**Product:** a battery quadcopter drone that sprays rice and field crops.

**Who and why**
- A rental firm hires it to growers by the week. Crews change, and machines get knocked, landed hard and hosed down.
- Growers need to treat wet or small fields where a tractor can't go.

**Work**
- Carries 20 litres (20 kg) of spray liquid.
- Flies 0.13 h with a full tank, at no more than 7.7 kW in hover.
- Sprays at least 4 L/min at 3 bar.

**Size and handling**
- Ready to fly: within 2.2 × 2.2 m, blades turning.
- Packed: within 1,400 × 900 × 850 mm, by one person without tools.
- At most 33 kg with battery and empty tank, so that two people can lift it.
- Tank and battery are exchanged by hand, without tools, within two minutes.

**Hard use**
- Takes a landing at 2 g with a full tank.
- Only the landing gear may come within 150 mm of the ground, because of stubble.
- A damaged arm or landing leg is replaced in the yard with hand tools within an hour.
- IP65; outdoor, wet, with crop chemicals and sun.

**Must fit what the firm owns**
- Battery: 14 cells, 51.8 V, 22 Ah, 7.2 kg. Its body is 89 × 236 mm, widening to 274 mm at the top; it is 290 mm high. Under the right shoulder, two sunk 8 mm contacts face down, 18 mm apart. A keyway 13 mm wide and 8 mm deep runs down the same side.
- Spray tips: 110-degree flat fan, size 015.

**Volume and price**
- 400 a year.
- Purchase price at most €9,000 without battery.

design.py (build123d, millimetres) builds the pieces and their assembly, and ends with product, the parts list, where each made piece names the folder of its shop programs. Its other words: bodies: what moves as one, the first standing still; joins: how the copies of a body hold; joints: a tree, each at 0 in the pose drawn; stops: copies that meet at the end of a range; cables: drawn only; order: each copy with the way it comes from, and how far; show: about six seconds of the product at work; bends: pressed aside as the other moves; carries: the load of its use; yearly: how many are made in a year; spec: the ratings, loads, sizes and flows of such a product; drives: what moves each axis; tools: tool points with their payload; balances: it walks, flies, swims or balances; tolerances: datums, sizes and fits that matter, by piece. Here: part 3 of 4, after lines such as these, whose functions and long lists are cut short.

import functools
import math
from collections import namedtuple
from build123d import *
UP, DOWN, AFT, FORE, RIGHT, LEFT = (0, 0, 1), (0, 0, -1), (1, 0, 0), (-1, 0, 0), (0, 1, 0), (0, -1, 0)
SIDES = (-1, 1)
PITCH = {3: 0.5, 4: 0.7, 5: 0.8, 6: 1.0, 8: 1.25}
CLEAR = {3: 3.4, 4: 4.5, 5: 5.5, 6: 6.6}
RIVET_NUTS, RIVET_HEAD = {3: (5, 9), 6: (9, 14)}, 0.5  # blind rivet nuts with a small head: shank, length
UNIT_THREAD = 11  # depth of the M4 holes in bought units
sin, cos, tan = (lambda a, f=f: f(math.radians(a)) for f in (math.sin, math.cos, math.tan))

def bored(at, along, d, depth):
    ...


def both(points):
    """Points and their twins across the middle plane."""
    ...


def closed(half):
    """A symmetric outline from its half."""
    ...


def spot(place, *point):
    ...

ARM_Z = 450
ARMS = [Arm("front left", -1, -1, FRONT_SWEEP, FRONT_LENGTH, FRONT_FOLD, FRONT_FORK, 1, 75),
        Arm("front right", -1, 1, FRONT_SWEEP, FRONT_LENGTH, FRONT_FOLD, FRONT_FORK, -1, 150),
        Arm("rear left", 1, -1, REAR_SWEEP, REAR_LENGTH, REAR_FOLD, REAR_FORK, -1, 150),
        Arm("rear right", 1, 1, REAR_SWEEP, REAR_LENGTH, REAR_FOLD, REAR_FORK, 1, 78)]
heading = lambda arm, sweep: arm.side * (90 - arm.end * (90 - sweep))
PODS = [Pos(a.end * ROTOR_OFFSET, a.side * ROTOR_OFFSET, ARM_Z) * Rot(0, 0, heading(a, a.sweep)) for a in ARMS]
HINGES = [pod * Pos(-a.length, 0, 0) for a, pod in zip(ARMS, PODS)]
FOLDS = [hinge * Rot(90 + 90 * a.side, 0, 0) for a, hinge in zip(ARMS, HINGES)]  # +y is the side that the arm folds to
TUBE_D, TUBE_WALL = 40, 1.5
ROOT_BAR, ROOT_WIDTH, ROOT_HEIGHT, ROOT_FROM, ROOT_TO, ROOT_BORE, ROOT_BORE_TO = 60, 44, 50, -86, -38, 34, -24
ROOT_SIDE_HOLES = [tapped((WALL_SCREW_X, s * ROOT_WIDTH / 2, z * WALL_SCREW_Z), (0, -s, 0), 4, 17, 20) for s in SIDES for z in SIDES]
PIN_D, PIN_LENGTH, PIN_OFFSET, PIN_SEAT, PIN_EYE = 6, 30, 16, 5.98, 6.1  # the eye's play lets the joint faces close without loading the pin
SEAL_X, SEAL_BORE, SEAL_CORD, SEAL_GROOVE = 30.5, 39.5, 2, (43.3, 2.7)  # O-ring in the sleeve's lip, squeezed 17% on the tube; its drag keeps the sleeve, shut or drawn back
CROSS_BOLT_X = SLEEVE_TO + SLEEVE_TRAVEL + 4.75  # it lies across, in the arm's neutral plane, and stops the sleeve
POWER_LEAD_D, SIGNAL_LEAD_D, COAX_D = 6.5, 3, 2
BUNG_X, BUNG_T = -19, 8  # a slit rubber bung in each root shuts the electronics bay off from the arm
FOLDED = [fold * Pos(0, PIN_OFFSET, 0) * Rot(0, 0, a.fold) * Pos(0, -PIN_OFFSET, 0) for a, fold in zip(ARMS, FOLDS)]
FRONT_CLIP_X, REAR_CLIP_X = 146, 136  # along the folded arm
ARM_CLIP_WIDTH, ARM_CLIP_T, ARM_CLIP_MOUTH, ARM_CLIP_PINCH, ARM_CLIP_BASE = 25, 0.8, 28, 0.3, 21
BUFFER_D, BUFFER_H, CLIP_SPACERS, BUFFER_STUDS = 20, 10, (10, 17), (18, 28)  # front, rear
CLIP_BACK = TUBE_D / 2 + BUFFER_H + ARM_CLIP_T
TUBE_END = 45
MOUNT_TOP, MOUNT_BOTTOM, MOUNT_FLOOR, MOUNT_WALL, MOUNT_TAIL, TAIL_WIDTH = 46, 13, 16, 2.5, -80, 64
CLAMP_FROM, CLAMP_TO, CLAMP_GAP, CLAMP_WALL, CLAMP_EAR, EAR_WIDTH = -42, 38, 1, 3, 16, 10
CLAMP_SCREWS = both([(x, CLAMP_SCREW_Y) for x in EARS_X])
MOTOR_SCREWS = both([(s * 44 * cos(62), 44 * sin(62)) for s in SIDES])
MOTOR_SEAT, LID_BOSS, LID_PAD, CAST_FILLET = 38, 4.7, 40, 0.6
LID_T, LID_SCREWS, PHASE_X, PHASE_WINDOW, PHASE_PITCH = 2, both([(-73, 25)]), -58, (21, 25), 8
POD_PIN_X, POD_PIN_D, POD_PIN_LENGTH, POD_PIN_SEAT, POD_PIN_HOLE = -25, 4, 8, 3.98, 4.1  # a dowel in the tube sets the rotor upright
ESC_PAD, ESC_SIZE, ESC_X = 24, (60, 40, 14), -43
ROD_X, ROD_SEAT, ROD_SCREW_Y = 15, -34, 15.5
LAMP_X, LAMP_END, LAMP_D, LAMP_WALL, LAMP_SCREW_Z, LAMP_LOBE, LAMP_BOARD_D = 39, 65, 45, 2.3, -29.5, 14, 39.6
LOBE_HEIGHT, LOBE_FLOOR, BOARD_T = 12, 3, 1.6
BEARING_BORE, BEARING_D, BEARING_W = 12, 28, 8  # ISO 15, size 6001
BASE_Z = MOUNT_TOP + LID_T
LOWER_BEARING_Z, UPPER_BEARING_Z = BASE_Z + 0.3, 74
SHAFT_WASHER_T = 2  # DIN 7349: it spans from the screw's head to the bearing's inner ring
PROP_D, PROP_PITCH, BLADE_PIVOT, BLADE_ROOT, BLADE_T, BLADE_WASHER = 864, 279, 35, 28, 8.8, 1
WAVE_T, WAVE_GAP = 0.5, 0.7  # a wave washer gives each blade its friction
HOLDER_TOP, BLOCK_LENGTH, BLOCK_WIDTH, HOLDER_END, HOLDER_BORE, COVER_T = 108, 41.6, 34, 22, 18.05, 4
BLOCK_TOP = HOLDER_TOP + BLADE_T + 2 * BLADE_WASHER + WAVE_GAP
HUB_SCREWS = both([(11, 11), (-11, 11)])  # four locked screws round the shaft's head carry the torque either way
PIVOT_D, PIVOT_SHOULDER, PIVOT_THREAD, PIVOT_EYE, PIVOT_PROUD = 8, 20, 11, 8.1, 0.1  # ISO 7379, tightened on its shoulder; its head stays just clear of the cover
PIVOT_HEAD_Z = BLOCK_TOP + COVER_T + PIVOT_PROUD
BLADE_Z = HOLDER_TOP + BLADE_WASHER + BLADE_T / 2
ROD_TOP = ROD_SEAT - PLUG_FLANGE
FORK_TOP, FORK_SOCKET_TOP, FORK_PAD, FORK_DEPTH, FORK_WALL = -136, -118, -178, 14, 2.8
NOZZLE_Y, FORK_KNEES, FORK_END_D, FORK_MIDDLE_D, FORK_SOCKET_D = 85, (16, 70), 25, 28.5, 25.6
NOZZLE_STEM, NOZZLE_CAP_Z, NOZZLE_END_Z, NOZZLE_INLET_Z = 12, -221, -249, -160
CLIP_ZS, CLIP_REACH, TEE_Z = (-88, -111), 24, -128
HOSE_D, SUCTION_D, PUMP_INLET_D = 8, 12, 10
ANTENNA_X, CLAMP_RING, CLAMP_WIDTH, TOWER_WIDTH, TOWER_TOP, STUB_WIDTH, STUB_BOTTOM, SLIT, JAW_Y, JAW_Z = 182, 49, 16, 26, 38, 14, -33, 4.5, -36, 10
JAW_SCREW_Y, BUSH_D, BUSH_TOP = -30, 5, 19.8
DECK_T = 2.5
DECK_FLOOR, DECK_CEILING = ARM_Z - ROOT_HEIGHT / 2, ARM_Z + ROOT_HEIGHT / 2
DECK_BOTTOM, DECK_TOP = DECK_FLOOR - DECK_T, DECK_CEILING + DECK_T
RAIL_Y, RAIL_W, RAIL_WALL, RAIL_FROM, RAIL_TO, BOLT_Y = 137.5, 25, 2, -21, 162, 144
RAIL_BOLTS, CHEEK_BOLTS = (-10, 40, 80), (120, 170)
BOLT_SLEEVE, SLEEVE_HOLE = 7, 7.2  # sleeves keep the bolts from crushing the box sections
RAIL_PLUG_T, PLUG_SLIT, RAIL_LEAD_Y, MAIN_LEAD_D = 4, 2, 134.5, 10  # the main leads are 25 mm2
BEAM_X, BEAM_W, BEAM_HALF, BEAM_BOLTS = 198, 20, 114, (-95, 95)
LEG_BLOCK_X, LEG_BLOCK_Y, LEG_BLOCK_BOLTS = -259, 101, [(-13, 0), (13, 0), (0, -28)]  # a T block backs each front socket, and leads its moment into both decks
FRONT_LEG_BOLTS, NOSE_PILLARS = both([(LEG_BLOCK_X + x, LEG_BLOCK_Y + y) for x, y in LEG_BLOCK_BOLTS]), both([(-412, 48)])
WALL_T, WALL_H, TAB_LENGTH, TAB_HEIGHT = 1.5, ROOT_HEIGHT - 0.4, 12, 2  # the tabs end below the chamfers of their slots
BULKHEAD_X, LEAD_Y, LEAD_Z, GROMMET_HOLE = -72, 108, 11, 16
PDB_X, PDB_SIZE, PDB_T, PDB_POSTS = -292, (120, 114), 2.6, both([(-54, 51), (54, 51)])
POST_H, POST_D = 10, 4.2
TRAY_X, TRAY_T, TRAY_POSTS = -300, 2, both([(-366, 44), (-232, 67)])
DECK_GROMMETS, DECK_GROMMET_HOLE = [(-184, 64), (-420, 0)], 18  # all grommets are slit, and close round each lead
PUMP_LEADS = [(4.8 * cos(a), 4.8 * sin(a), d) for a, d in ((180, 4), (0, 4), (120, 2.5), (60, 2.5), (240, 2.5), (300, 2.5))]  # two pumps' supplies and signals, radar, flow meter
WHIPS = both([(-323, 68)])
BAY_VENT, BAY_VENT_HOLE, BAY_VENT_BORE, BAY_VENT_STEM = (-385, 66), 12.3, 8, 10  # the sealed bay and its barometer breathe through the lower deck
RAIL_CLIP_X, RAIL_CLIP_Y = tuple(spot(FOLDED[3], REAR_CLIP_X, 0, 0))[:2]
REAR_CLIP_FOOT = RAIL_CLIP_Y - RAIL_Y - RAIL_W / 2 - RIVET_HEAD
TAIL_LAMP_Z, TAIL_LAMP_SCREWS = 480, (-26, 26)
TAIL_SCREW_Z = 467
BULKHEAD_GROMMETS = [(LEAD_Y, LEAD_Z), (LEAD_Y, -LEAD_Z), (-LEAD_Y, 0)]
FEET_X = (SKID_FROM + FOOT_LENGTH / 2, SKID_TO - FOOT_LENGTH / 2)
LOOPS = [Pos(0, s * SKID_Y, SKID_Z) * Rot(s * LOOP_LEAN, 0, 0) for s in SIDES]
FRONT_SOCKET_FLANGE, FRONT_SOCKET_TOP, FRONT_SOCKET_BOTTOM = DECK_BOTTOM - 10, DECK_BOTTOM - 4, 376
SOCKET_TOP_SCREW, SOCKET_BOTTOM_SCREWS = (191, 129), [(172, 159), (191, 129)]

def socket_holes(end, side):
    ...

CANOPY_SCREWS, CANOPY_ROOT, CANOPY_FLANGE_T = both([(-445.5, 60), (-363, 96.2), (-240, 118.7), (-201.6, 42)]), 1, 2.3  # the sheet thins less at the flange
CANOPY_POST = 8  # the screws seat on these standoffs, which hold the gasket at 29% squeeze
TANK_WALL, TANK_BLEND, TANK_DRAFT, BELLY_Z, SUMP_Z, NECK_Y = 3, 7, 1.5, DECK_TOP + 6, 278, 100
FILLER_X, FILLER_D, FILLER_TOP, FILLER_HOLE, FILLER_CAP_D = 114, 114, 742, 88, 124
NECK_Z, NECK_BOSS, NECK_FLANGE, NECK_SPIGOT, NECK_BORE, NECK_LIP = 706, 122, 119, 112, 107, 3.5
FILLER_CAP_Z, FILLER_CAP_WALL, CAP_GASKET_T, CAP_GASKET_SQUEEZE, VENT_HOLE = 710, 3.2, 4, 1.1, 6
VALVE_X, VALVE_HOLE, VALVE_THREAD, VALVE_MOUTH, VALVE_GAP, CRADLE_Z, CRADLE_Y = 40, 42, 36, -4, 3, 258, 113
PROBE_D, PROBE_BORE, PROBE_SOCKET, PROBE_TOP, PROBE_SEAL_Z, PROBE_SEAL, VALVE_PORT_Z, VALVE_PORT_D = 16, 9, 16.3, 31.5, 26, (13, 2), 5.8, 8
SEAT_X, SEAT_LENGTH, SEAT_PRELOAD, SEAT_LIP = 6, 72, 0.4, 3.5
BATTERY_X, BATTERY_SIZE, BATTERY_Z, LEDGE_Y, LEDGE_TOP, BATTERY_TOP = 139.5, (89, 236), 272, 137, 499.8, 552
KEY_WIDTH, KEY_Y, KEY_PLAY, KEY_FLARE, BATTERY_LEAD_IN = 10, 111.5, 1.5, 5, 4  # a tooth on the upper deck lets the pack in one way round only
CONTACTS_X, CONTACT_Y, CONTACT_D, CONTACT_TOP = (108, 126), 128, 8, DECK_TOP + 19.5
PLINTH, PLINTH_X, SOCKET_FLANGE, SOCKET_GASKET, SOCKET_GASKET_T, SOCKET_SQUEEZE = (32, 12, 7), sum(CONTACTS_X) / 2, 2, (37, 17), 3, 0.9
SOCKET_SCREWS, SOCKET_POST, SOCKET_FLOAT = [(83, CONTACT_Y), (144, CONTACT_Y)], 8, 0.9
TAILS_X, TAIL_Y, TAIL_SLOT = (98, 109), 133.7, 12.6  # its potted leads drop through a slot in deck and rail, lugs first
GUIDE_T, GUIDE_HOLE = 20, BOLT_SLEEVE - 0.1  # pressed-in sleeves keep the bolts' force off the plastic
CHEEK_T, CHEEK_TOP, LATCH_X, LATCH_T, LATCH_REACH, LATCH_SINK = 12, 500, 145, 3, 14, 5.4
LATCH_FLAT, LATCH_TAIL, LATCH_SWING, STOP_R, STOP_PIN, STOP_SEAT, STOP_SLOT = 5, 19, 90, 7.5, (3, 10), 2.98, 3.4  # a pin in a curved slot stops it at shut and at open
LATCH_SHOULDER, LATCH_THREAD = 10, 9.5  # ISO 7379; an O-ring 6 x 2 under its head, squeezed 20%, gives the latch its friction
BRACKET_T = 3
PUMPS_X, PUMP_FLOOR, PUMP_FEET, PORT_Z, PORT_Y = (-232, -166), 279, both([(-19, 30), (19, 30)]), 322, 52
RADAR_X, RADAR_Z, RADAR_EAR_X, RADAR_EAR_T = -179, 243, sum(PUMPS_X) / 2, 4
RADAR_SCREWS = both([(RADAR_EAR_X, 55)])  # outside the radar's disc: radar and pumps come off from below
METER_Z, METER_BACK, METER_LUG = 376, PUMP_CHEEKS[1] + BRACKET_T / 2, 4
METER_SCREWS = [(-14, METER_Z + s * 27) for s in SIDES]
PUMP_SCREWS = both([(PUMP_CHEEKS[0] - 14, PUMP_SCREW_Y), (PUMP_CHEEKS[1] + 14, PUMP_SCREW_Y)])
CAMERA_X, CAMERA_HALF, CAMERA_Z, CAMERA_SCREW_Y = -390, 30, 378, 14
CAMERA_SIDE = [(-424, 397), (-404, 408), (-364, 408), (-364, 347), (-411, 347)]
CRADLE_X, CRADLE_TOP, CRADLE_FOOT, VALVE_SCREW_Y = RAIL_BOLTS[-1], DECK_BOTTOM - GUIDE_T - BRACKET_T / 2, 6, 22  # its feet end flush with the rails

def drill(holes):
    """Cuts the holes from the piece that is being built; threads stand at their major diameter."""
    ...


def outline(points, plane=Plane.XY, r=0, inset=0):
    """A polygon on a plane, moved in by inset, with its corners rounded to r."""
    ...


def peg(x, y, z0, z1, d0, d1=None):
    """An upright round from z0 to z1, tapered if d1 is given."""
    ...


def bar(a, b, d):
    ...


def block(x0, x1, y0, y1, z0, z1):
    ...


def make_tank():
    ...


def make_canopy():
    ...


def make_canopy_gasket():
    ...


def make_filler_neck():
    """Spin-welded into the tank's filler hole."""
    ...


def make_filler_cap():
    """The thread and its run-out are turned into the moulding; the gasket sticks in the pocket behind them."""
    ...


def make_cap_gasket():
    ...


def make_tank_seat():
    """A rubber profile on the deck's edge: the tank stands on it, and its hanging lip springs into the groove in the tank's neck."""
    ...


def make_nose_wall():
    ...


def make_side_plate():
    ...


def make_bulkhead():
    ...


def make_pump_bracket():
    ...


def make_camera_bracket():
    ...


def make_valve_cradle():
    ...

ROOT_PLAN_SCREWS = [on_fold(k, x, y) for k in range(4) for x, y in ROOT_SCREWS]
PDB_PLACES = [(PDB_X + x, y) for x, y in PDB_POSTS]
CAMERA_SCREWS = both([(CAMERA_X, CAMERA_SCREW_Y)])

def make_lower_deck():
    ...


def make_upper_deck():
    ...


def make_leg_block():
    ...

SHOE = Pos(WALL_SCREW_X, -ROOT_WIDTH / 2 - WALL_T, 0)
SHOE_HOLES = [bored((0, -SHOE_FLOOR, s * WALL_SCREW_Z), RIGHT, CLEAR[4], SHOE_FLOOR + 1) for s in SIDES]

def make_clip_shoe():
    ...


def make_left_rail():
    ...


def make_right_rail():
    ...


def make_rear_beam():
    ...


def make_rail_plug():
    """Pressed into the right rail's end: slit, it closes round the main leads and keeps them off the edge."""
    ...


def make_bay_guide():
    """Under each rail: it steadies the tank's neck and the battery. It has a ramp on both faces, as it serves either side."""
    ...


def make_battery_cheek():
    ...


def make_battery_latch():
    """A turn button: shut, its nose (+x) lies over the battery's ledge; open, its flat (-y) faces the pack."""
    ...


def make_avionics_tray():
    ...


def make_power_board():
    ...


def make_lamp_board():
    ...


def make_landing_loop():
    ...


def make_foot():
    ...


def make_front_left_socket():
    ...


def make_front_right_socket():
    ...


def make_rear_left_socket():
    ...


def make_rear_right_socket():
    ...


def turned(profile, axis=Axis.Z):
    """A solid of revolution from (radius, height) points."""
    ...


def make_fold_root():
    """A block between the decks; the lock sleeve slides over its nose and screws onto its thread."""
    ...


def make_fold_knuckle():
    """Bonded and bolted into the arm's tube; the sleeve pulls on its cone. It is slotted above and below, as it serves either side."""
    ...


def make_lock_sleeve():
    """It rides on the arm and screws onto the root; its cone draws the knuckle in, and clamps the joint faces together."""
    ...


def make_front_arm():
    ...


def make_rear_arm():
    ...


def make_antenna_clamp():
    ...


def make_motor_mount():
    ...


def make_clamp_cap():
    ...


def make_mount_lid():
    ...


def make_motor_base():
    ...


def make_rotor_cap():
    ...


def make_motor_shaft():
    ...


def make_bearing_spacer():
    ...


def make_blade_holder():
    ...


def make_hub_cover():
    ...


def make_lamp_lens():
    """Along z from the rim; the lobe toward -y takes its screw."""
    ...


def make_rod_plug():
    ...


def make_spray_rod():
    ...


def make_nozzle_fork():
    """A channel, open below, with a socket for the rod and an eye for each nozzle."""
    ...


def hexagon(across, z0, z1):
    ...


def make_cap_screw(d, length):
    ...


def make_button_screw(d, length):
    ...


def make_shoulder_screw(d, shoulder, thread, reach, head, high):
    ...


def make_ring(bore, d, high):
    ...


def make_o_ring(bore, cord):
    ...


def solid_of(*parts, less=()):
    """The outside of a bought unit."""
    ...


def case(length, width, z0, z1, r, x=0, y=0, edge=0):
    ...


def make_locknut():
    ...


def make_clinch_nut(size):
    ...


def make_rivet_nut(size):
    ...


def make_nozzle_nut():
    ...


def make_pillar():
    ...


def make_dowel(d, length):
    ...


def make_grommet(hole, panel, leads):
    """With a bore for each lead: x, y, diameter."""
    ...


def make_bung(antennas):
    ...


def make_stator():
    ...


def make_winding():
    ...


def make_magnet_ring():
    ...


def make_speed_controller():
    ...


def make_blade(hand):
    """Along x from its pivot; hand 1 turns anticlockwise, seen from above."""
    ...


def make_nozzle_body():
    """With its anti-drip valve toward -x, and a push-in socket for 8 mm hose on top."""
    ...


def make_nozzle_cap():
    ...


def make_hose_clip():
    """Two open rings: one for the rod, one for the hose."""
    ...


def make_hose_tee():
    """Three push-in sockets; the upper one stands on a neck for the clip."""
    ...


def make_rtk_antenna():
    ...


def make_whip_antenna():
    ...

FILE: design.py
def make_arm_clip():
    """Unloaded, round the tube's axis, x; its base lies toward +y, and its flared jaws open toward -y."""
    r, mouth, lip = TUBE_D / 2, ARM_CLIP_MOUTH / 2, 6
    throat = -math.sqrt(r * r - (mouth + ARM_CLIP_PINCH) ** 2)
    with BuildSketch() as room:
        for s, mode in ((1, Mode.ADD), (-1, Mode.INTERSECT)):
            with Locations((0, s * ARM_CLIP_PINCH)):
                Circle(r, mode=mode)
        Rectangle(CLIP_BACK - ARM_CLIP_T, ARM_CLIP_BASE, align=(Align.MIN, Align.CENTER))
        add(outline(closed([(throat - 2 * lip, mouth + 1.6 * lip), (throat, mouth)])))
    with BuildPart() as clip:
        with BuildSketch(Plane.YZ):
            offset(room.sketch, ARM_CLIP_T)
            add(room.sketch, mode=Mode.SUBTRACT)
            split(bisect_by=Plane.YZ.offset(throat - lip))
        extrude(amount=ARM_CLIP_WIDTH / 2, both=True)
        drill([bored((0, 0, 0), RIGHT, CLEAR[6], CLIP_BACK + 1)])
    return clip.part


def make_buffer(stud):
    return turned([(0, -stud), (3, -stud), (3, 0), (BUFFER_D / 2, 0), (BUFFER_D / 2, BUFFER_H - 1), (BUFFER_D / 2 - 1, BUFFER_H), (0, BUFFER_H)])


def make_battery():
    (thick, wide), x = BATTERY_SIZE, BATTERY_X
    with BuildPart() as pack:
        add(case(thick, wide, BATTERY_Z, DECK_TOP, 6, x))
        chamfer(pack.edges().group_by(Axis.Z)[0], BATTERY_LEAD_IN)
        with Locations(*[(x + dx, s * wide / 2, (BATTERY_Z + DECK_TOP) / 2) for dx in (-21, -7, 7, 21) for s in SIDES if s < 0 or abs(dx) > KEY_WIDTH]):
            Box(8, 5, DECK_TOP - BATTERY_Z - 16, mode=Mode.SUBTRACT)
        for dx, y in both([(-31, 99), (31, 99)]):
            add(case(18, 28, BATTERY_Z - 5, BATTERY_Z, 5, x + dx, y))
        add(case(thick - 4, 2 * LEDGE_Y, DECK_TOP, LEDGE_TOP, 5, x - 2))
        add(case(thick - 8, 2 * LEDGE_Y - 18, LEDGE_TOP, BATTERY_TOP, 8, x - 2, edge=3))
        add(case(40, 130, BATTERY_TOP, BATTERY_TOP + 5, 8, x + 14, edge=2))
        for s in SIDES:  # hand holds
            add(block(x - 22, x + 20, *sorted((s * (LEDGE_Y - 30), s * LEDGE_Y)), 522, 538), mode=Mode.SUBTRACT)
        with Locations(*[(x + thick / 2 - 6, y, 526) for y in (-85, -50, 50, 85)]):
            Box(5, 14, 40, mode=Mode.SUBTRACT)
        keyway = lambda z, more: outline([(x + s * (KEY_WIDTH / 2 + more), y) for s, y in ((-1, KEY_Y - more), (1, KEY_Y - more), (1, wide / 2 + 1), (-1, wide / 2 + 1))], Plane.XY.offset(z))
        loft([keyway(BATTERY_Z - 1, KEY_PLAY + KEY_FLARE), keyway(BATTERY_Z + 25, KEY_PLAY), keyway(DECK_TOP + 1, KEY_PLAY)], ruled=True, mode=Mode.SUBTRACT)
        post_x, post_y = SOCKET_SCREWS[1]
        add(block(x - thick / 2, post_x + 9, wide / 2, LEDGE_Y + 1, DECK_TOP, DECK_TOP + SOCKET_FLANGE + SOCKET_GASKET_T - SOCKET_SQUEEZE), mode=Mode.SUBTRACT)
        add(case(PLINTH[0] + 0.8, PLINTH[1] + 0.8, DECK_TOP, DECK_TOP + PLINTH[2] + 0.5, 4.4, PLINTH_X, CONTACT_Y), mode=Mode.SUBTRACT)
        add(peg(post_x, post_y, DECK_TOP, DECK_TOP + 10, 14), mode=Mode.SUBTRACT)
        for cx in CONTACTS_X:
            add(peg(cx, CONTACT_Y, DECK_TOP, CONTACT_TOP + 1, CONTACT_D + 0.06), mode=Mode.SUBTRACT)
    return pack.part

def make_battery_socket():
    (a, _), (b, _), boss = *SOCKET_SCREWS, DECK_CEILING + SOCKET_POST - 0.2
    return solid_of(case(b - a + 12, SOCKET_GASKET[1], DECK_TOP, DECK_TOP + SOCKET_FLANGE, 6, (a + b) / 2, CONTACT_Y), case(*PLINTH[:2], DECK_TOP, DECK_TOP + PLINTH[2], 4, PLINTH_X, CONTACT_Y, edge=1),
                    case(TAILS_X[1] - TAILS_X[0] + MAIN_LEAD_D + 0.6, MAIN_LEAD_D + 0.6, DECK_CEILING, DECK_TOP, 5.2, sum(TAILS_X) / 2, TAIL_Y), *[peg(x, y, DECK_TOP, boss, 10) for x, y in SOCKET_SCREWS],
                    less=[*[peg(x, CONTACT_Y, DECK_TOP + 1, CONTACT_TOP, CONTACT_D) for x in CONTACTS_X], *[peg(x, y, DECK_TOP - 1, boss + 1, POST_D + 2 * SOCKET_FLOAT) for x, y in SOCKET_SCREWS]])


def make_socket_contact():
    return turned([(0, DECK_TOP + 1), (CONTACT_D / 2, DECK_TOP + 1), (CONTACT_D / 2, CONTACT_TOP - 3), (CONTACT_D / 2 - 2, CONTACT_TOP), (0, CONTACT_TOP)])


def make_socket_gasket():
    return solid_of(case(*SOCKET_GASKET, 0, SOCKET_GASKET_T, 6), less=[case(*PLINTH[:2], -1, SOCKET_GASKET_T + 1, 4)])


def make_valve_boss():
    """Spin-welded to the pad under the tank's floor; its thread is M36 x 1.5."""
    r = VALVE_HOLE / 2
    return turned([(VALVE_THREAD / 2, -2), (r + 3, -2), (r + 3, 0), (r - 0.1, 0), (r - 0.1, 6), (VALVE_THREAD / 2, 6)])


def make_tank_valve():
    """Unscrews from below for cleaning. Liquid passes its strainer windows, rises round the probe's socket and enters the probe from above; the poppet is left out"""
    gallery = turned([(10, 7.5), (15, 7.5), (15, 29), (0, 29), (0, 23), (10, 23)])
    return solid_of(hexagon(38, VALVE_MOUTH, -2), peg(0, 0, -2, 6, VALVE_THREAD), peg(0, 0, 6, 31, 33),
                    less=[peg(0, 0, VALVE_MOUTH, 25, PROBE_SOCKET), peg(0, 0, VALVE_MOUTH, VALVE_MOUTH + 3, 23, PROBE_SOCKET), gallery,
                          *[bar((12 * cos(a), 12 * sin(a), 11), (20 * cos(a), 20 * sin(a), 11), 6) for a in range(0, 360, 60)]])


VALVE_SEAT_Z = CRADLE_Z + BRACKET_T / 2
VALVE_PORT, VALVE_OUTLET = Vector(-cos(35), sin(35), 0), Vector(VALVE_X, 0, VALVE_SEAT_Z + VALVE_PORT_Z)


def make_valve_seat():
    """On the cradle: the probe opens the tank's valve, and a 12 x 9 hose leaves its foot sideways."""
    high, port, r, floor = SUMP_Z + VALVE_MOUTH - VALVE_GAP - VALVE_SEAT_Z, Vector(0, 0, VALVE_PORT_Z), PROBE_D / 2, PROBE_SEAL[0] / 2
    low, top = (PROBE_SEAL_Z + s * SEAL_GROOVE[1] / 2 for s in SIDES)
    probe = turned([(0, 0), (13, 0), (13, high), (r, high), (r, low), (floor, low), (floor, top), (r, top), (r, PROBE_TOP - 2.5), (r - 2, PROBE_TOP), (0, PROBE_TOP)])
    return solid_of(probe, case(14, 2 * VALVE_SCREW_Y + 12, 0, 9, 6), bar(port, port + VALVE_PORT * 32, VALVE_PORT_D + 2),
                    less=[peg(0, 0, 1.5, PROBE_TOP + 1, PROBE_BORE), bar(port, port + VALVE_PORT * 33, VALVE_PORT_D), *[peg(0, s * VALVE_SCREW_Y, -1, high, 4) for s in SIDES]])


def make_filler_strainer():
    r = FILLER_HOLE / 2
    return solid_of(turned([(0, -45), (r - 9, -45), (r - 0.3, 0), (r + 3.5, 0), (r + 3.5, 1.5), (r - 1.8, 1.5), (r - 10.3, -43.5), (0, -43.5)]),
                    less=[peg(d * cos(a), d * sin(a), -46, -42, 9) for d, step in ((12, 90), (26, 45)) for a in range(0, 360, step)])


def make_breather():
    return solid_of(turned([(0, -2), (7, -2), (7, 0), (VENT_HOLE / 2, 0), (VENT_HOLE / 2, FILLER_CAP_WALL), (4.5, FILLER_CAP_WALL), (4, FILLER_CAP_WALL + 0.8), (0, FILLER_CAP_WALL + 0.8)]), less=[peg(0, 0, -3, 6, 1.5)])


def make_bay_vent():
    """Its head lies under the deck, and its thread, M12 x 1.5, takes the same nut as a nozzle. Mesh, splash cap and seal are drawn as one with the head"""
    return solid_of(hexagon(17, -7, 0), peg(0, 0, 0, BAY_VENT_STEM, NOZZLE_STEM), less=[peg(0, 0, -2, BAY_VENT_STEM + 1, BAY_VENT_BORE)])


PUMP_Z = PUMP_FLOOR + BRACKET_T / 2


def make_pump():
    """On its four feet, motor up; inlet toward +y, outlet toward -y."""
    port = PORT_Z - PUMP_Z
    return solid_of(case(52, 76, 20, 46, 9), case(50, 72, 46, 48, 9), case(52, 76, 48, 70, 9, edge=4), peg(0, 0, 70, 92, 52), *[peg(x, y, 0, 20, 8) for x, y in PUMP_FEET],
                    bar((0, 30, port), (0, PORT_Y, port), PUMP_INLET_D), bar((0, -30, port), (0, -PORT_Y, port), HOSE_D),
                    less=[peg(0, 0, 60, 93, 8.1), bar((0, -60, port), (0, 60, port), 5), *[peg(x, y, -1, UNIT_THREAD, 4) for x, y in PUMP_FEET]])


def make_pump_rotor():
    return solid_of(turned([(0, 60), (4, 60), (4, 92.5), (25, 92.5), (25, 119), (22, 123), (0, 123)]), less=[peg(15 * cos(a), 15 * sin(a), 119, 124, 7) for a in range(0, 360, 60)])


def make_outlet_tee():
    """Pushed onto a pump's outlet along +y; both branches point up."""
    return solid_of(bar((0, 10, 0), (0, -40, 0), 14), *[peg(0, y, 0, 22, 14) for y in (-12, -32)],
                    less=[bar((0, 11, 0), (0, 0, 0), HOSE_D), bar((0, 1, 0), (0, -34, 0), 5), *[peg(0, y, 0, 23, HOSE_D + 0.2) for y in (-12, -32)]])


def make_inlet_manifold():
    """Pushed onto both pumps' inlets; its hose leaves aft."""
    (a, b), y, z = PUMPS_X, PORT_Y + 10, PORT_Z
    return solid_of(bar((a - 9, y, z), (b + 24, y, z), 18), *[bar((x, PORT_Y - 10, z), (x, y, z), 16) for x in PUMPS_X],
                    less=[bar((a - 5, y, z), (b + 25, y, z), SUCTION_D + 0.2), *[bar((x, PORT_Y - 11, z), (x, PORT_Y, z), PUMP_INLET_D) for x in PUMPS_X], *[bar((x, PORT_Y - 1, z), (x, y, z), 8) for x in PUMPS_X]])


METER_X = METER_BACK + 20


def make_flow_meter():
    """Inlet below, outlet toward +y."""
    x, z = METER_X, METER_Z
    return solid_of(block(METER_BACK, x + 18, -46, 22, z - 20, z + 20), bar((x, 22, z), (x, 38, z), 16), peg(x, 6, z - 20, z - 36, 16), *[block(METER_BACK, METER_BACK + METER_LUG, y - 6, y + 6, h - 8, h + 8) for y, h in METER_SCREWS],
                    less=[bar((x, 0, z), (x, 39, z), SUCTION_D + 0.2), peg(x, 6, z, z - 37, SUCTION_D + 0.2), *[bar((METER_BACK - 1, y, h), (METER_BACK + 8, y, h), CLEAR[4]) for y, h in METER_SCREWS]])


def make_meter_cover():
    return bar((METER_X, -46, METER_Z), (METER_X, -54, METER_Z), 33)


def make_radar():
    top = PUMP_FLOOR - BRACKET_T / 2
    return solid_of(turned([(0, RADAR_Z), (46, RADAR_Z), (52, RADAR_Z + 8), (52, RADAR_Z + 16), (47, RADAR_Z + 20), (0, RADAR_Z + 22)]), case(58, 48, RADAR_Z + 15, top, 8),
                    case(16, 124, top - RADAR_EAR_T, top, 6, RADAR_EAR_X - RADAR_X), less=[peg(x - RADAR_X, y, top + 1, top - RADAR_EAR_T - 1, CLEAR[4]) for x, y in RADAR_SCREWS])


def make_camera():
    face = Plane((-417.5, 0, 372), z_dir=(-cos(14.5), 0, -sin(14.5)))
    with BuildPart() as camera:
        extrude(outline(CAMERA_SIDE, Plane.XZ, r=4), amount=CAMERA_HALF, both=True)
        with BuildSketch(face):
            Circle(9)
            with Locations(*[face.to_local_coords(face.origin + Vector(0, s * 20, 0)) for s in SIDES]):
                Circle(6.5)
        extrude(amount=3, both=True, mode=Mode.SUBTRACT)
        for dx, y in both([(-10, CAMERA_HALF), (10, CAMERA_HALF)]):
            add(bar((CAMERA_X + dx, y, CAMERA_Z), (CAMERA_X + dx, y - math.copysign(UNIT_THREAD, y), CAMERA_Z), 4), mode=Mode.SUBTRACT)
    return camera.part


def make_tail_lamp():
    x = BEAM_X + BEAM_W / 2 + RIVET_HEAD
    return solid_of(block(x, x + 3, -32, 32, TAIL_SCREW_Z - 6, TAIL_SCREW_Z + 6), case(19, 42, TAIL_SCREW_Z - 6, TAIL_LAMP_Z + 17, 4, x + 11.5, edge=2),
                    less=[bar((x - 1, y, TAIL_SCREW_Z), (x + 4, y, TAIL_SCREW_Z), CLEAR[3]) for y in TAIL_LAMP_SCREWS])


# Avionics on the tray: x, y, length, width, height
TRAY_TOP = DECK_CEILING + POST_H + TRAY_T
MODULES = {"Flight controller": (-274, 0, 72, 48, 22), "Power module": (-355, -21, 40, 34, 14), "Radio receiver": (-355, 21, 40, 30, 13), "Positioning receiver": (-276, 40, 66, 24, 15),
           "Stop receiver": (-268, -40, 50, 24, 15)}
COMPASS_X, COMPASS_Z = -415, DECK_TOP + 28  # in the nose, well ahead of the power board and its leads


def make_module(name):
    x, y, length, width, high = MODULES[name]
    return case(length, width, TRAY_TOP, TRAY_TOP + high, 3, x, y, edge=1)


def make_compass():
    return solid_of(peg(COMPASS_X, 0, DECK_TOP, DECK_TOP + 3, 24), peg(COMPASS_X, 0, DECK_TOP + 3, COMPASS_Z - 6, 8), peg(COMPASS_X, 0, COMPASS_Z - 6, COMPASS_Z + 6, 56, 50))


# ---- Where each copy stands
def aim(at, along):
    """A screw whose head bears at a point, and whose shank points along."""
    return Plane(at, z_dir=-Vector(along)).location


def standing(points, z, along=DOWN):
    return [aim((x, y, z), along) for x, y in points]


def on_each(frames, places):
    return [frame * place for frame in frames for place in places]


HOME, OVER, ACROSS, UPRIGHT = Location(), Rot(180, 0, 0), Plane.YZ.location, Rot(90, 0, 0)
MIDDLE = Pos(0, 0, ARM_Z)
ROTORS = [pod * Rot(0, 0, a.clock - heading(a, a.sweep)) for a, pod in zip(ARMS, PODS)]
FORKS = [pod * Pos(ROD_X, 0, 0) * Rot(0, 0, heading(a, a.fork) - heading(a, a.sweep)) for a, pod in zip(ARMS, PODS)]
BLADES = [Rot(0, 0, turn) * Pos(BLADE_PIVOT, 0, 0) for turn in (0, 180)]
NOZZLES = on_each(FORKS, [Pos(0, s * NOZZLE_Y, 0) for s in SIDES])
ANTENNAS = [hinge * Pos(ANTENNA_X, 0, 0) * Rot(0, 0, 90 + 90 * a.side) for a, hinge in zip(ARMS[2:], HINGES[2:])]
LATCHES = [Pos(LATCH_X, s * BOLT_Y, CHEEK_TOP) for s in SIDES]
PUMPS = [Pos(x, 0, PUMP_Z) for x in PUMPS_X]
FILLER = Pos(FILLER_X, 0, FILLER_TOP)
GUIDE_Z = DECK_BOTTOM - GUIDE_T
PDB_Z = DECK_BOTTOM + POST_H
turning = lambda spin: [rotor for a, rotor in zip(ARMS, ROTORS) if a.spin == spin]
under_cradle = lambda x, y: BRACKET_T * (x == CRADLE_X)
RAIL_PLACES = both([(x, BOLT_Y) for x in RAIL_BOLTS])
BEAM_PLACES = [(BEAM_X, y) for y in BEAM_BOLTS]
CLIP_SEATS = [aim((RAIL_CLIP_X, s * (RAIL_Y + RAIL_W / 2), ARM_Z), (0, -s, 0)) for s in SIDES]
CLIPS = [*on_each(FOLDED[:2], [Pos(FRONT_CLIP_X, 0, 0)]), *on_each(FOLDED[2:], [Pos(REAR_CLIP_X, REAR_CLIP_FOOT - CLIP_SPACERS[1] - CLIP_BACK, 0)])]
SHOES = on_each(FOLDS[2:], [SHOE])
SOCKET_POST_TOP = DECK_CEILING + SOCKET_POST
VALVE_SEAT = Pos(VALVE_X, 0, VALVE_SEAT_Z)
TAIL_LAMP_SEATS = [aim((BEAM_X + BEAM_W / 2, y, TAIL_SCREW_Z), FORE) for y in TAIL_LAMP_SCREWS]
PLACES = {
    "Nose wall": [MIDDLE, MIDDLE * OVER], "Side plate": [MIDDLE, MIDDLE * OVER],
    "Deck pillar": [Pos(x, y, DECK_FLOOR) for x, y in NOSE_PILLARS],
    "Leg block": [Pos(LEG_BLOCK_X, s * LEG_BLOCK_Y, ARM_Z) * Rot(0, 0, 90 - 90 * s) for s in SIDES],
    "Upper deck screw": standing([*ROOT_PLAN_SCREWS, *FRONT_LEG_BOLTS, *NOSE_PILLARS, *both([SOCKET_TOP_SCREW])], DECK_TOP),
    "Lower deck screw": standing([*ROOT_PLAN_SCREWS, *NOSE_PILLARS, *both(SOCKET_BOTTOM_SCREWS)], DECK_BOTTOM, UP),
    "Wall screw": [fold * aim(Vector(h.at) - Vector(h.along) * WALL_T, h.along) for k, fold in enumerate(FOLDS) for h in ROOT_SIDE_HOLES if k < 2 or h.at[1] > 0],
    "Clip shoe": SHOES, "Shoe screw": on_each(SHOES, [aim(h.at, h.along) for h in SHOE_HOLES]), "Arm clip": CLIPS,
    **{f"{end} clip spacer": on_each(clips, [aim((0, CLIP_BACK, 0), LEFT)]) for end, clips in (("Front", CLIPS[:2]), ("Rear", CLIPS[2:]))},
    **{f"{end} arm buffer": on_each(clips, [aim((0, CLIP_BACK - ARM_CLIP_T, 0), RIGHT)]) for end, clips in (("Front", CLIPS[:2]), ("Rear", CLIPS[2:]))},
    **{name: [aim((BULKHEAD_X, y, ARM_Z + z), AFT) for y, z in places] for name, places in (("Lead grommet", BULKHEAD_GROMMETS[:2]), ("Lamp grommet", BULKHEAD_GROMMETS[2:]))},
    **{name: [Pos(x, y, DECK_FLOOR - DECK_T / 2)] for name, (x, y) in zip(("Deck grommet", "Camera grommet"), DECK_GROMMETS)},
    "Front bung": on_each(FOLDS[:2], [Pos(BUNG_X, 0, 0) * ACROSS]), "Rear bung": on_each(FOLDS[2:], [Pos(BUNG_X, 0, 0) * ACROSS]),
    "Bay guide": [Pos(0, 0, DECK_BOTTOM) * OVER, Pos(0, 0, GUIDE_Z)],
    "Guide sleeve": [Pos(x, s * BOLT_Y, GUIDE_Z) for s in SIDES for x in (*RAIL_BOLTS, *CHEEK_BOLTS)],
    "Rail sleeve": [Pos(x, y, DECK_FLOOR) for x, y in (*RAIL_PLACES, *both([(CHEEK_BOLTS[0], BOLT_Y)]), *BEAM_PLACES)],
    "Socket post": standing(SOCKET_SCREWS, DECK_CEILING), "Socket washer": standing(SOCKET_SCREWS, SOCKET_POST_TOP),
    "Bracket nut": standing([*PUMP_SCREWS, *CAMERA_SCREWS], DECK_FLOOR), "Whip nut": standing(WHIPS, DECK_FLOOR),
    "Meter nut": [aim((METER_BACK - BRACKET_T, y, z), AFT) for y, z in METER_SCREWS], "Radar nut": standing(RADAR_SCREWS, PUMP_Z),
    "Clip nut": CLIP_SEATS, "Tail lamp nut": TAIL_LAMP_SEATS,
    "Rail bolt": [*standing(RAIL_PLACES, DECK_TOP), *standing(both([(x, BOLT_Y) for x in CHEEK_BOLTS]), GUIDE_Z, UP)],
    "Beam bolt": standing(BEAM_PLACES, DECK_TOP),
    "Frame nut": [*[aim((x, y, GUIDE_Z - under_cradle(x, y)), UP) for x, y in RAIL_PLACES], *standing(BEAM_PLACES, DECK_BOTTOM, UP)],
    "Battery cheek": [Pos(0, s * BOLT_Y, 0) for s in SIDES],
    "Battery latch": [LATCHES[0] * Pos(0, 0, LATCH_T) * OVER * Rot(0, 0, -LATCH_SWING), LATCHES[1] * Rot(0, 0, -LATCH_SWING)],
    "Latch pin": on_each(LATCHES, [Pos(STOP_R, 0, LATCH_T - STOP_PIN[1] - 0.2)]),
    "Latch ring": on_each(LATCHES, [Pos(0, 0, (LATCH_T + LATCH_SHOULDER - LATCH_SINK) / 2)]),
    "Latch pivot": on_each(LATCHES, [Pos(0, 0, LATCH_SHOULDER - LATCH_SINK)]),
    "Socket contact": [Pos(x, CONTACT_Y, 0) for x in CONTACTS_X],
    "Tank seat": [Pos(SEAT_X, 0, 0) * turn for turn in (Rot(0, 0, 180), HOME)],
    "Landing loop": LOOPS, "Foot": on_each(LOOPS, [Pos(x, 0, 0) for x in FEET_X]),
    "Leg screw": [aim(h.at, h.along) for s in SIDES for end in SIDES for h in socket_holes(end, s)[:1]],
    "Socket screw": standing(FRONT_LEG_BOLTS, FRONT_SOCKET_FLANGE, UP),
    "Standoff": [*[Pos(x, y, DECK_BOTTOM) for x, y in PDB_PLACES], *[Pos(x, y, DECK_CEILING) for x, y in TRAY_POSTS]],
    "Board screw": [*standing(PDB_PLACES, PDB_Z + PDB_T), *standing(TRAY_POSTS, TRAY_TOP), *standing(SOCKET_SCREWS, SOCKET_POST_TOP + 0.8)],
    "Canopy post": standing(CANOPY_SCREWS, DECK_CEILING), "Canopy washer": standing(CANOPY_SCREWS, DECK_CEILING + CANOPY_POST), "Canopy screw": standing(CANOPY_SCREWS, DECK_CEILING + CANOPY_POST + 0.5),
    "Tail lamp screw": on_each(TAIL_LAMP_SEATS, [Pos(0, 0, RIVET_HEAD + 3)]),
    "Bracket screw": standing([*PUMP_SCREWS, *CAMERA_SCREWS], DECK_BOTTOM - BRACKET_T, UP),
    "Pump screw": on_each(PUMPS, standing(PUMP_FEET, -BRACKET_T, UP)),
    "Radar screw": standing(RADAR_SCREWS, PUMP_Z - BRACKET_T - RADAR_EAR_T, UP),
    "Meter screw": [aim((METER_BACK + METER_LUG, y, z), FORE) for y, z in METER_SCREWS],
    "Camera screw": [aim((CAMERA_X + dx, s * (CAMERA_HALF + BRACKET_T), CAMERA_Z), (0, -s, 0)) for s in SIDES for dx in (-10, 10)],
    "Valve screw": standing(both([(VALVE_X, VALVE_SCREW_Y)]), CRADLE_Z - BRACKET_T / 2, UP),
    "Pump": PUMPS, "Pump rotor": PUMPS, "Outlet tee": [Pos(x, -PORT_Y, PORT_Z) for x in PUMPS_X],
    "Whip antenna": [*standing(WHIPS, DECK_BOTTOM, UP), *on_each(ANTENNAS, [aim((0, 0, STUB_BOTTOM), UP)])],
    "Antenna clamp": ANTENNAS, "RTK antenna": on_each(ANTENNAS, [Pos(0, 0, TOWER_TOP)]),
    "Lead bush": on_each(ANTENNAS, [aim((0, 0, s * BUSH_TOP), (0, 0, s)) for s in SIDES]),
    "Antenna clamp screw": on_each(ANTENNAS, [Pos(0, JAW_SCREW_Y, JAW_Z)]),
    "Fold root": FOLDS, "Fold knuckle": FOLDS, "Lock sleeve": FOLDS,
    "Fold pin": on_each(FOLDS, [Pos(0, PIN_OFFSET, -PIN_LENGTH / 2)]),
    "Sleeve seal": on_each(FOLDS, [Pos(SEAL_X, 0, 0) * ACROSS]),
    "Front arm": HINGES[:2], "Rear arm": HINGES[2:],
    "Cross bolt": on_each(FOLDS, [aim((CROSS_BOLT_X, TUBE_D / 2, 0), LEFT)]),
    "Cross nut": on_each(FOLDS, [aim((CROSS_BOLT_X, -TUBE_D / 2, 0), RIGHT)]),
    "Pod pin": on_each(PODS, [Pos(POD_PIN_X, 0, ESC_PAD - POD_PIN_LENGTH - 0.2)]),
    **dict.fromkeys(("Motor mount", "Clamp cap", "Speed controller", "Motor base", "Stator", "Stator winding"), PODS),
    "Mount lid": on_each(PODS, [Pos(0, 0, MOUNT_TOP)]),
    "Clamp screw": on_each(PODS, standing(CLAMP_SCREWS, -CLAMP_GAP - CLAMP_EAR, UP)),
    "Motor screw": on_each(PODS, standing(MOTOR_SCREWS, MOTOR_SEAT, UP)),
    "Lid screw": on_each(PODS, standing(LID_SCREWS, BASE_Z)),
    **dict.fromkeys(("Bearing outer ring", "Bearing inner ring"), on_each(PODS, [Pos(0, 0, z) for z in (UPPER_BEARING_Z, LOWER_BEARING_Z)])),
    "Bearing spacer": on_each(PODS, [Pos(0, 0, LOWER_BEARING_Z + BEARING_W)]),
    **dict.fromkeys(("Magnet ring", "Rotor cap", "Motor shaft", "Blade holder"), ROTORS),
    "Shaft washer": on_each(ROTORS, [Pos(0, 0, LOWER_BEARING_Z - SHAFT_WASHER_T)]),
    "Shaft screw": on_each(ROTORS, [aim((0, 0, LOWER_BEARING_Z - SHAFT_WASHER_T), UP)]),
    "Hub cover": on_each(ROTORS, [Pos(0, 0, BLOCK_TOP)]),
    "Hub screw": on_each(ROTORS, standing(HUB_SCREWS, BLOCK_TOP + COVER_T)),
    "Blade pivot": on_each(ROTORS, on_each(BLADES, [Pos(0, 0, PIVOT_HEAD_Z)])),
    "Wave washer": on_each(ROTORS, on_each(BLADES, [Pos(0, 0, BLOCK_TOP - WAVE_GAP)])),
    "Blade washer": on_each(ROTORS, on_each([Pos(0, 0, HOLDER_TOP), Pos(0, 0, BLADE_Z + BLADE_T / 2)], BLADES)),
    "Propeller blade CCW": on_each(turning(1), on_each(BLADES, [Pos(0, 0, BLADE_Z)])),
    "Propeller blade CW": on_each(turning(-1), on_each(BLADES, [Pos(0, 0, BLADE_Z)])),
    "Lamp board": on_each(PODS, [Pos(TUBE_END, 0, 0) * ACROSS]),
    "Front lamp lens": on_each(PODS[:2], [Pos(LAMP_X, 0, 0) * ACROSS]), "Rear lamp lens": on_each(PODS[2:], [Pos(LAMP_X, 0, 0) * ACROSS]),
    "Lamp screw": on_each(PODS, [aim((LAMP_X + LOBE_FLOOR, 0, LAMP_SCREW_Z), FORE)]),
    "Rod plug": on_each(PODS, [Pos(ROD_X, 0, 0)]), "Spray rod": FORKS, "Nozzle fork": FORKS,
    "Plug screw": on_each(PODS, standing(both([(ROD_X, ROD_SCREW_Y)]), ROD_TOP, UP)),
    "Nozzle body": NOZZLES, "Nozzle cap": NOZZLES, "Nozzle nut": on_each(NOZZLES, [Pos(0, 0, FORK_PAD)]),
    "Hose clip": on_each(FORKS, [Pos(0, 0, z) for z in CLIP_ZS]), "Hose tee": on_each(FORKS, [Pos(-CLIP_REACH, 0, TEE_Z)]),
}
CAP, BUTTON = "ISO4762", "ISO7380"
# Tightening: M5 through the rails and tubes, shaft screws and latch pivots 2.5 N m, other M5 and M6 4 N m, M4 2 N m, M3 0.6 N m.
# Antenna clamps, and screws that bear on plastics or run in them (pumps, meter, radar, camera, valve seat, lamps): M4 0.6 N m, M3 0.2 N m.
SCREWS = {
    **dict.fromkeys(("Upper deck screw", "Lower deck screw"), (BUTTON, 5, 12)), "Shaft screw": (BUTTON, 5, 10), "Leg screw": (BUTTON, 5, 40), "Cross bolt": (BUTTON, 5, 50),
    "Rail bolt": (CAP, 5, 85), "Beam bolt": (CAP, 5, 65), "Socket screw": (CAP, 5, 25), "Shoe screw": (BUTTON, 4, 16),
    **dict.fromkeys(("Wall screw", "Bracket screw"), (BUTTON, 4, 8)), **dict.fromkeys(("Meter screw", "Radar screw"), (BUTTON, 4, 10)), **dict.fromkeys(("Pump screw", "Camera screw", "Valve screw"), (BUTTON, 4, 12)),
    "Clamp screw": (CAP, 4, 25), "Motor screw": (CAP, 4, 16), "Antenna clamp screw": (CAP, 4, 20), "Hub screw": (CAP, 4, 35), "Plug screw": (CAP, 4, 12),
    **dict.fromkeys(("Board screw", "Canopy screw"), (BUTTON, 3, 6)), **dict.fromkeys(("Lid screw", "Lamp screw"), (BUTTON, 3, 8)), "Tail lamp screw": (BUTTON, 3, 10),
}


def copies(name, piece):
    return [place * piece for place in PLACES[name]]


def screws(name):
    standard, d, length = SCREWS[name]
    return copies(name, (make_cap_screw if standard == CAP else make_button_screw)(d, length))


if __name__ == "__main__":
    assembly = Compound(children=[
        Pos(0, 0, DECK_BOTTOM) * make_lower_deck(),  # Lower deck-1
        Pos(0, 0, DECK_CEILING) * make_upper_deck(),  # Upper deck-1
        Pos(0, -RAIL_Y, ARM_Z) * make_left_rail(),  # Left rail-1
        Pos(0, RAIL_Y, ARM_Z) * make_right_rail(),  # Right rail-1
        Pos(RAIL_FROM, RAIL_Y, ARM_Z) * ACROSS * make_rail_plug(),  # Rail plug-1
        Pos(BEAM_X, 0, ARM_Z) * Rot(0, 0, 90) * make_rear_beam(),  # Rear beam-1
        MIDDLE * make_bulkhead(),  # Bulkhead-1
        HOME * make_front_left_socket(),  # Front left socket-1
        HOME * make_front_right_socket(),  # Front right socket-1
        HOME * make_rear_left_socket(),  # Rear left socket-1
        HOME * make_rear_right_socket(),  # Rear right socket-1
        HOME * make_canopy(),  # Canopy-1
        Pos(0, 0, DECK_TOP) * make_canopy_gasket(),  # Canopy gasket-1
        Pos(*BAY_VENT, DECK_BOTTOM) * make_bay_vent(),  # Bay vent-1
        Pos(*BAY_VENT, DECK_FLOOR) * make_nozzle_nut(),  # Vent nut-1
        Pos(PDB_X, 0, PDB_Z) * make_power_board(),  # Power board-1
        Pos(TRAY_X, 0, TRAY_TOP - TRAY_T) * make_avionics_tray(),  # Avionics tray-1
        HOME * make_module("Flight controller"),  # Flight controller-1
        HOME * make_module("Power module"),  # Power module-1
        HOME * make_module("Radio receiver"),  # Radio receiver-1
        HOME * make_module("Positioning receiver"),  # Positioning receiver-1
        HOME * make_module("Stop receiver"),  # Stop receiver-1
        HOME * make_compass(),  # Compass-1
        HOME * make_tail_lamp(),  # Tail lamp-1
        Pos(CAMERA_X, 0, 0) * ACROSS * make_camera_bracket(),  # Camera bracket-1
        HOME * make_camera(),  # Camera-1
        UPRIGHT * make_pump_bracket(),  # Pump bracket-1
        HOME * make_inlet_manifold(),  # Inlet manifold-1
        HOME * make_flow_meter(),  # Flow meter-1
        HOME * make_meter_cover(),  # Flow meter cover-1
        Pos(RADAR_X, 0, 0) * make_radar(),  # Height radar-1
        Pos(CRADLE_X, 0, 0) * ACROSS * make_valve_cradle(),  # Valve cradle-1
        VALVE_SEAT * make_valve_seat(),  # Valve seat-1
        VALVE_SEAT * Pos(0, 0, PROBE_SEAL_Z) * make_o_ring(*PROBE_SEAL),  # Valve seal-1
        HOME * make_tank(),  # Tank-1
        Pos(FILLER_X, 0, NECK_Z) * make_filler_neck(),  # Filler neck-1
        Pos(VALVE_X, 0, SUMP_Z) * make_valve_boss(),  # Valve boss-1
        Pos(VALVE_X, 0, SUMP_Z) * make_tank_valve(),  # Tank valve-1
        FILLER * make_filler_strainer(),  # Filler strainer-1
        FILLER * Pos(0, 0, -CAP_GASKET_SQUEEZE) * make_cap_gasket(),  # Cap gasket-1
        Pos(FILLER_X, 0, FILLER_CAP_Z) * make_filler_cap(),  # Filler cap-1
        FILLER * Pos(0, 0, CAP_GASKET_T - CAP_GASKET_SQUEEZE) * make_breather(),  # Breather-1
        HOME * make_battery(),  # Battery-1
        HOME * make_battery_socket(),  # Battery socket-1
        Pos(PLINTH_X, CONTACT_Y, DECK_TOP + SOCKET_FLANGE) * make_socket_gasket(),  # Socket gasket-1
        *copies("Socket contact", make_socket_contact()),  # Socket contact
        *copies("Nose wall", make_nose_wall()),  # Nose wall
        *copies("Side plate", make_side_plate()),  # Side plate
        *copies("Leg block", make_leg_block()),  # Leg block
        *copies("Clip shoe", make_clip_shoe()),  # Clip shoe
        *copies("Bay guide", make_bay_guide()),  # Bay guide
        *copies("Battery cheek", make_battery_cheek()),  # Battery cheek
        *copies("Battery latch", make_battery_latch()),  # Battery latch
        *copies("Tank seat", make_tank_seat()),  # Tank seat
        *copies("Landing loop", make_landing_loop()),  # Landing loop
        *copies("Foot", make_foot()),  # Foot
        *copies("Fold root", make_fold_root()),  # Fold root

        *copies("Fold knuckle", make_fold_knuckle()),  # Fold knuckle
        *copies("Lock sleeve", make_lock_sleeve()),  # Lock sleeve
        *copies("Front arm", make_front_arm()),  # Front arm
        *copies("Rear arm", make_rear_arm()),  # Rear arm
        *copies("Antenna clamp", make_antenna_clamp()),  # Antenna clamp
        *copies("Motor mount", make_motor_mount()),  # Motor mount
        *copies("Clamp cap", make_clamp_cap()),  # Clamp cap
        *copies("Mount lid", make_mount_lid()),  # Mount lid
        *copies("Motor base", make_motor_base()),  # Motor base
        *copies("Rotor cap", make_rotor_cap()),  # Rotor cap
        *copies("Motor shaft", make_motor_shaft()),  # Motor shaft
        *copies("Bearing spacer", make_bearing_spacer()),  # Bearing spacer
        *copies("Blade holder", make_blade_holder()),  # Blade holder
        *copies("Hub cover", make_hub_cover()),  # Hub cover
        *copies("Lamp board", make_lamp_board()),  # Lamp board
        *copies("Rod plug", make_rod_plug()),  # Rod plug
        *copies("Spray rod", make_spray_rod()),  # Spray rod
        *copies("Nozzle fork", make_nozzle_fork()),  # Nozzle fork
        *copies("Pump", make_pump()),  # Pump
        *copies("Pump rotor", make_pump_rotor()),  # Pump rotor
        *copies("Outlet tee", make_outlet_tee()),  # Outlet tee
        *copies("Whip antenna", make_whip_antenna()),  # Whip antenna
        *copies("RTK antenna", make_rtk_antenna()),  # RTK antenna
        *copies("Fold pin", make_dowel(PIN_D, PIN_LENGTH)),  # Fold pin
        *copies("Pod pin", make_dowel(POD_PIN_D, POD_PIN_LENGTH)),  # Pod pin
        *copies("Latch pin", make_dowel(*STOP_PIN)),  # Latch pin
        *copies("Speed controller", make_speed_controller()),  # Speed controller
        *copies("Stator", make_stator()),  # Stator
        *copies("Magnet ring", make_magnet_ring()),  # Magnet ring
        *copies("Nozzle body", make_nozzle_body()),  # Nozzle body
        *copies("Nozzle cap", make_nozzle_cap()),  # Nozzle cap
        *copies("Nozzle nut", make_nozzle_nut()),  # Nozzle nut
        *copies("Hose clip", make_hose_clip()),  # Hose clip
        *copies("Hose tee", make_hose_tee()),  # Hose tee
        *copies("Front lamp lens", make_lamp_lens()),  # Front lamp lens
        *copies("Rear lamp lens", make_lamp_lens()),  # Rear lamp lens
        *copies("Stator winding", make_winding()),  # Stator winding
        *copies("Propeller blade CCW", make_blade(1)),  # Propeller blade CCW
        *copies("Propeller blade CW", make_blade(-1)),  # Propeller blade CW
        *copies("Bearing outer ring", make_ring(17.7, BEARING_D, BEARING_W)),  # Bearing outer ring
        *copies("Bearing inner ring", make_ring(BEARING_BORE, 17.1, BEARING_W)),  # Bearing inner ring
        *copies("Deck pillar", make_pillar()),  # Deck pillar
        *copies("Arm clip", make_arm_clip()),  # Arm clip
        *copies("Front clip spacer", make_ring(CLEAR[6], 15, CLIP_SPACERS[0])),  # Front clip spacer
        *copies("Rear clip spacer", make_ring(CLEAR[6], 15, CLIP_SPACERS[1])),  # Rear clip spacer
        *copies("Front arm buffer", make_buffer(BUFFER_STUDS[0])),  # Front arm buffer
        *copies("Rear arm buffer", make_buffer(BUFFER_STUDS[1])),  # Rear arm buffer
        *copies("Front bung", make_bung(False)),  # Front bung
        *copies("Rear bung", make_bung(True)),  # Rear bung
        *copies("Lead grommet", make_grommet(GROMMET_HOLE, WALL_T, [(0, 0, MAIN_LEAD_D)])),  # Lead grommet
        *copies("Lamp grommet", make_grommet(GROMMET_HOLE, WALL_T, [(0, 0, 2.5)])),  # Lamp grommet
        *copies("Deck grommet", make_grommet(DECK_GROMMET_HOLE, DECK_T, PUMP_LEADS)),  # Deck grommet
        *copies("Camera grommet", make_grommet(DECK_GROMMET_HOLE, DECK_T, [(0, 0, SIGNAL_LEAD_D)])),  # Camera grommet
        *copies("Guide sleeve", make_ring(CLEAR[5], BOLT_SLEEVE, GUIDE_T)),  # Guide sleeve
        *copies("Rail sleeve", make_ring(CLEAR[5], BOLT_SLEEVE, ROOT_HEIGHT)),  # Rail sleeve
        *copies("Sleeve seal", make_o_ring(SEAL_BORE, SEAL_CORD)),  # Sleeve seal
        *copies("Socket post", make_ring(3, POST_D, SOCKET_POST)),  # Socket post
        *copies("Socket washer", make_ring(3.2, 9, 0.8)),  # Socket washer
        *copies("Radar nut", make_clinch_nut(4)),  # Radar nut
        *copies("Bracket nut", make_clinch_nut(4)),  # Bracket nut
        *copies("Meter nut", make_clinch_nut(4)),  # Meter nut
        *copies("Whip nut", make_clinch_nut(6)),  # Whip nut
        *copies("Clip nut", make_rivet_nut(6)),  # Clip nut
        *copies("Tail lamp nut", make_rivet_nut(3)),  # Tail lamp nut
        *copies("Canopy post", make_ring(3, POST_D, CANOPY_POST)),  # Canopy post
        *copies("Canopy washer", make_ring(3.2, 7, 0.5)),  # Canopy washer
        *copies("Lead bush", make_ring(3, BUSH_D + 0.4, 3)),  # Lead bush
        *copies("Standoff", make_ring(3, POST_D, POST_H)),  # Standoff
        *copies("Latch ring", make_o_ring(6, 2)),  # Latch ring
        *copies("Shaft washer", make_ring(5.3, 15, SHAFT_WASHER_T)),  # Shaft washer
        *copies("Blade washer", make_ring(8.4, 16, BLADE_WASHER)),  # Blade washer
        *copies("Wave washer", make_ring(8.4, 16, WAVE_T)),  # Wave washer
        *copies("Latch pivot", make_shoulder_screw(6, LATCH_SHOULDER, 5, LATCH_THREAD, 10, 4.5)),  # Latch pivot
        *copies("Blade pivot", make_shoulder_screw(PIVOT_D - 0.03, PIVOT_SHOULDER, 6, PIVOT_THREAD, 13, 5.5)),  # Blade pivot
        *copies("Frame nut", make_locknut()),  # Frame nut
        *copies("Cross nut", make_locknut()),  # Cross nut
        *screws("Upper deck screw"),  # Upper deck screw
        *screws("Lower deck screw"),  # Lower deck screw
        *screws("Wall screw"),  # Wall screw
        *screws("Shoe screw"),  # Shoe screw
        *screws("Rail bolt"),  # Rail bolt
        *screws("Beam bolt"),  # Beam bolt
        *screws("Leg screw"),  # Leg screw
        *screws("Socket screw"),  # Socket screw
        *screws("Board screw"),  # Board screw
        *screws("Canopy screw"),  # Canopy screw
        *screws("Tail lamp screw"),  # Tail lamp screw
        *screws("Bracket screw"),  # Bracket screw
        *screws("Pump screw"),  # Pump screw
        *screws("Radar screw"),  # Radar screw
        *screws("Meter screw"),  # Meter screw
        *screws("Camera screw"),  # Camera screw
        *screws("Valve screw"),  # Valve screw
        *screws("Antenna clamp screw"),  # Antenna clamp screw
        *screws("Cross bolt"),  # Cross bolt
        *screws("Clamp screw"),  # Clamp screw
        *screws("Motor screw"),  # Motor screw
        *screws("Lid screw"),  # Lid screw
        *screws("Shaft screw"),  # Shaft screw
        *screws("Hub screw"),  # Hub screw
        *screws("Lamp screw"),  # Lamp screw
        *screws("Plug screw"),  # Plug screw
    ])


# ---- The product
def every(name):
    return [f"{name}-{n + 1}" for n in range(len(PLACES.get(name, [HOME])))]


def share(k, *names, parts=4):
    """The copies that belong to arm k, or with parts=2 to one of a pair."""
    return [copy for name in names for n, copy in enumerate(every(name)) if n * parts // len(every(name)) == k]


def one(k, name):
    return share(k, name)[0]


tube = lambda k: f"{'Front' if k < 2 else 'Rear'} arm-{k % 2 + 1}"
lens = lambda k: f"{'Front' if k < 2 else 'Rear'} lamp lens-{k % 2 + 1}"
blade = lambda k, j: f"Propeller blade {'CCW' if ARMS[k].spin > 0 else 'CW'}-{k // 2 * 2 + j + 1}"
bung = lambda k: f"{'Front' if k < 2 else 'Rear'} bung-{k % 2 + 1}"
at_clip = lambda k, name: f"{'Front' if k < 2 else 'Rear'} {name}-{k % 2 + 1}"
bushes = lambda k: share(k - 2, "Lead bush", parts=2)
aerials = lambda k: [*share(k - 2, "Antenna clamp", "RTK antenna", "Antenna clamp screw", parts=2), f"Whip antenna-{k + 1}"] if k > 1 else []
at = lambda place, *point: [round(v, 3) for v in spot(place, *point)]
way = lambda place, *along: [round(v, 6) for v in spot(place, *along) - place.position]
made = lambda folder, material, finish, **more: {"folder": folder, "material": material, "finish": finish, **more}
bought = lambda name, finish, material, grams, **more: {"bought": name, "finish": finish, "material": material, "grams": grams, **more}
thread = lambda male, d, start, end, pitch=None: {"male": male, "d": d, "pitch": pitch or PITCH[d], "from": list(start), "to": list(end)}

BAR, SHEET, PROFILE, DIE_CAST = "aluminium 6061-T6", "aluminium 5052-H32", "aluminium 6063-T6", "aluminium A380"
BLACK, GRAPHITE, COATED = "#17181a anodised aluminium", "#29292b anodised aluminium", "#17181a paint"
PLASTIC, RUBBER, NATURAL, ORANGE = "#161719 plastic", "black rubber", "#f6c79c plastic", "#ff5f14 plastic"
MOTOR = "frameless outrunner motor 9620, 110 rpm/V, 51.8 V 4800 W, sensorless"
PUMP = "diaphragm pump 5 L/min 0.35 MPa with brushless motor 51.8 V 60 W and controller, IP67"
NOZZLE = "anti-drip nozzle body with quarter-turn cap and 110-015 flat fan tip"
SOCKET = "two-pole floating battery socket with 8 mm pins, gasket and potted 25 mm2 leads, 200 A, 400 A peak"
METER = "turbine flow meter 0.5 to 10 L/min, 5 V"
LOCKING = {**dict.fromkeys(("Beam bolt", "Cross bolt"), ""),  # these have locknuts
           **dict.fromkeys(("Board screw", "Canopy screw", "Lamp screw", "Tail lamp screw", "Radar screw", "Camera screw"), ", locking patch")}  # liquid thread lock would crack the plastics beside them
folder = lambda name: name.lower().replace(" ", "_")
PIECES = {
    **{name: made(folder(name), BAR, BLACK) for name in ("Lower deck", "Upper deck", "Battery cheek", "Battery latch", "Fold root", "Fold knuckle", "Lock sleeve", "Clip shoe", "Antenna clamp", "Mount lid", "Motor base", "Rotor cap",
                                                         "Blade holder", "Hub cover", "Rod plug", "Spray rod", "Avionics tray")},
    "Landing loop": made("landing_loop", BAR, COATED),
    **{name: made(folder(name), SHEET, BLACK) for name in ("Nose wall", "Side plate", "Bulkhead", "Pump bracket", "Camera bracket", "Valve cradle")},
    **{name: made(folder(name), PROFILE, BLACK) for name in ("Left rail", "Right rail", "Rear beam", "Leg block", "Front left socket", "Front right socket", "Rear left socket", "Rear right socket")},
    **{name: made(folder(name), BAR, GRAPHITE) for name in ("Front arm", "Rear arm")},
    **{name: made(folder(name), DIE_CAST, COATED) for name in ("Motor mount", "Clamp cap")},
    **{name: made(folder(name), "stainless steel 303", "stainless steel") for name in ("Motor shaft", "Bearing spacer")},
    **{name: made(folder(name), "rubber EPDM", RUBBER) for name in ("Foot", "Tank seat", "Rail plug")},
    "Bay guide": made("bay_guide", "HDPE", PLASTIC),
    "Nozzle fork": made("nozzle_fork", "PA6-GF30", PLASTIC),
    "Canopy": made("canopy", "ASA", "#e3122c plastic"),
    **{name: made(folder(name), "foam", RUBBER) for name in ("Canopy gasket", "Cap gasket")},  # closed-cell EPDM
    "Tank": made("tank", "HDPE", NATURAL),
    "Filler neck": made("filler_neck", "HDPE", NATURAL), "Filler cap": made("filler_cap", "PP", NATURAL),
    "Front lamp lens": made("lamp_lens", "PC", "#ff6a30 clear plastic"), "Rear lamp lens": made("lamp_lens", "PC", "#e4f6d8 clear plastic"),
    "Power board": made("power_board", "FR4", "black"), "Lamp board": made("lamp_board", "FR4", "white"),
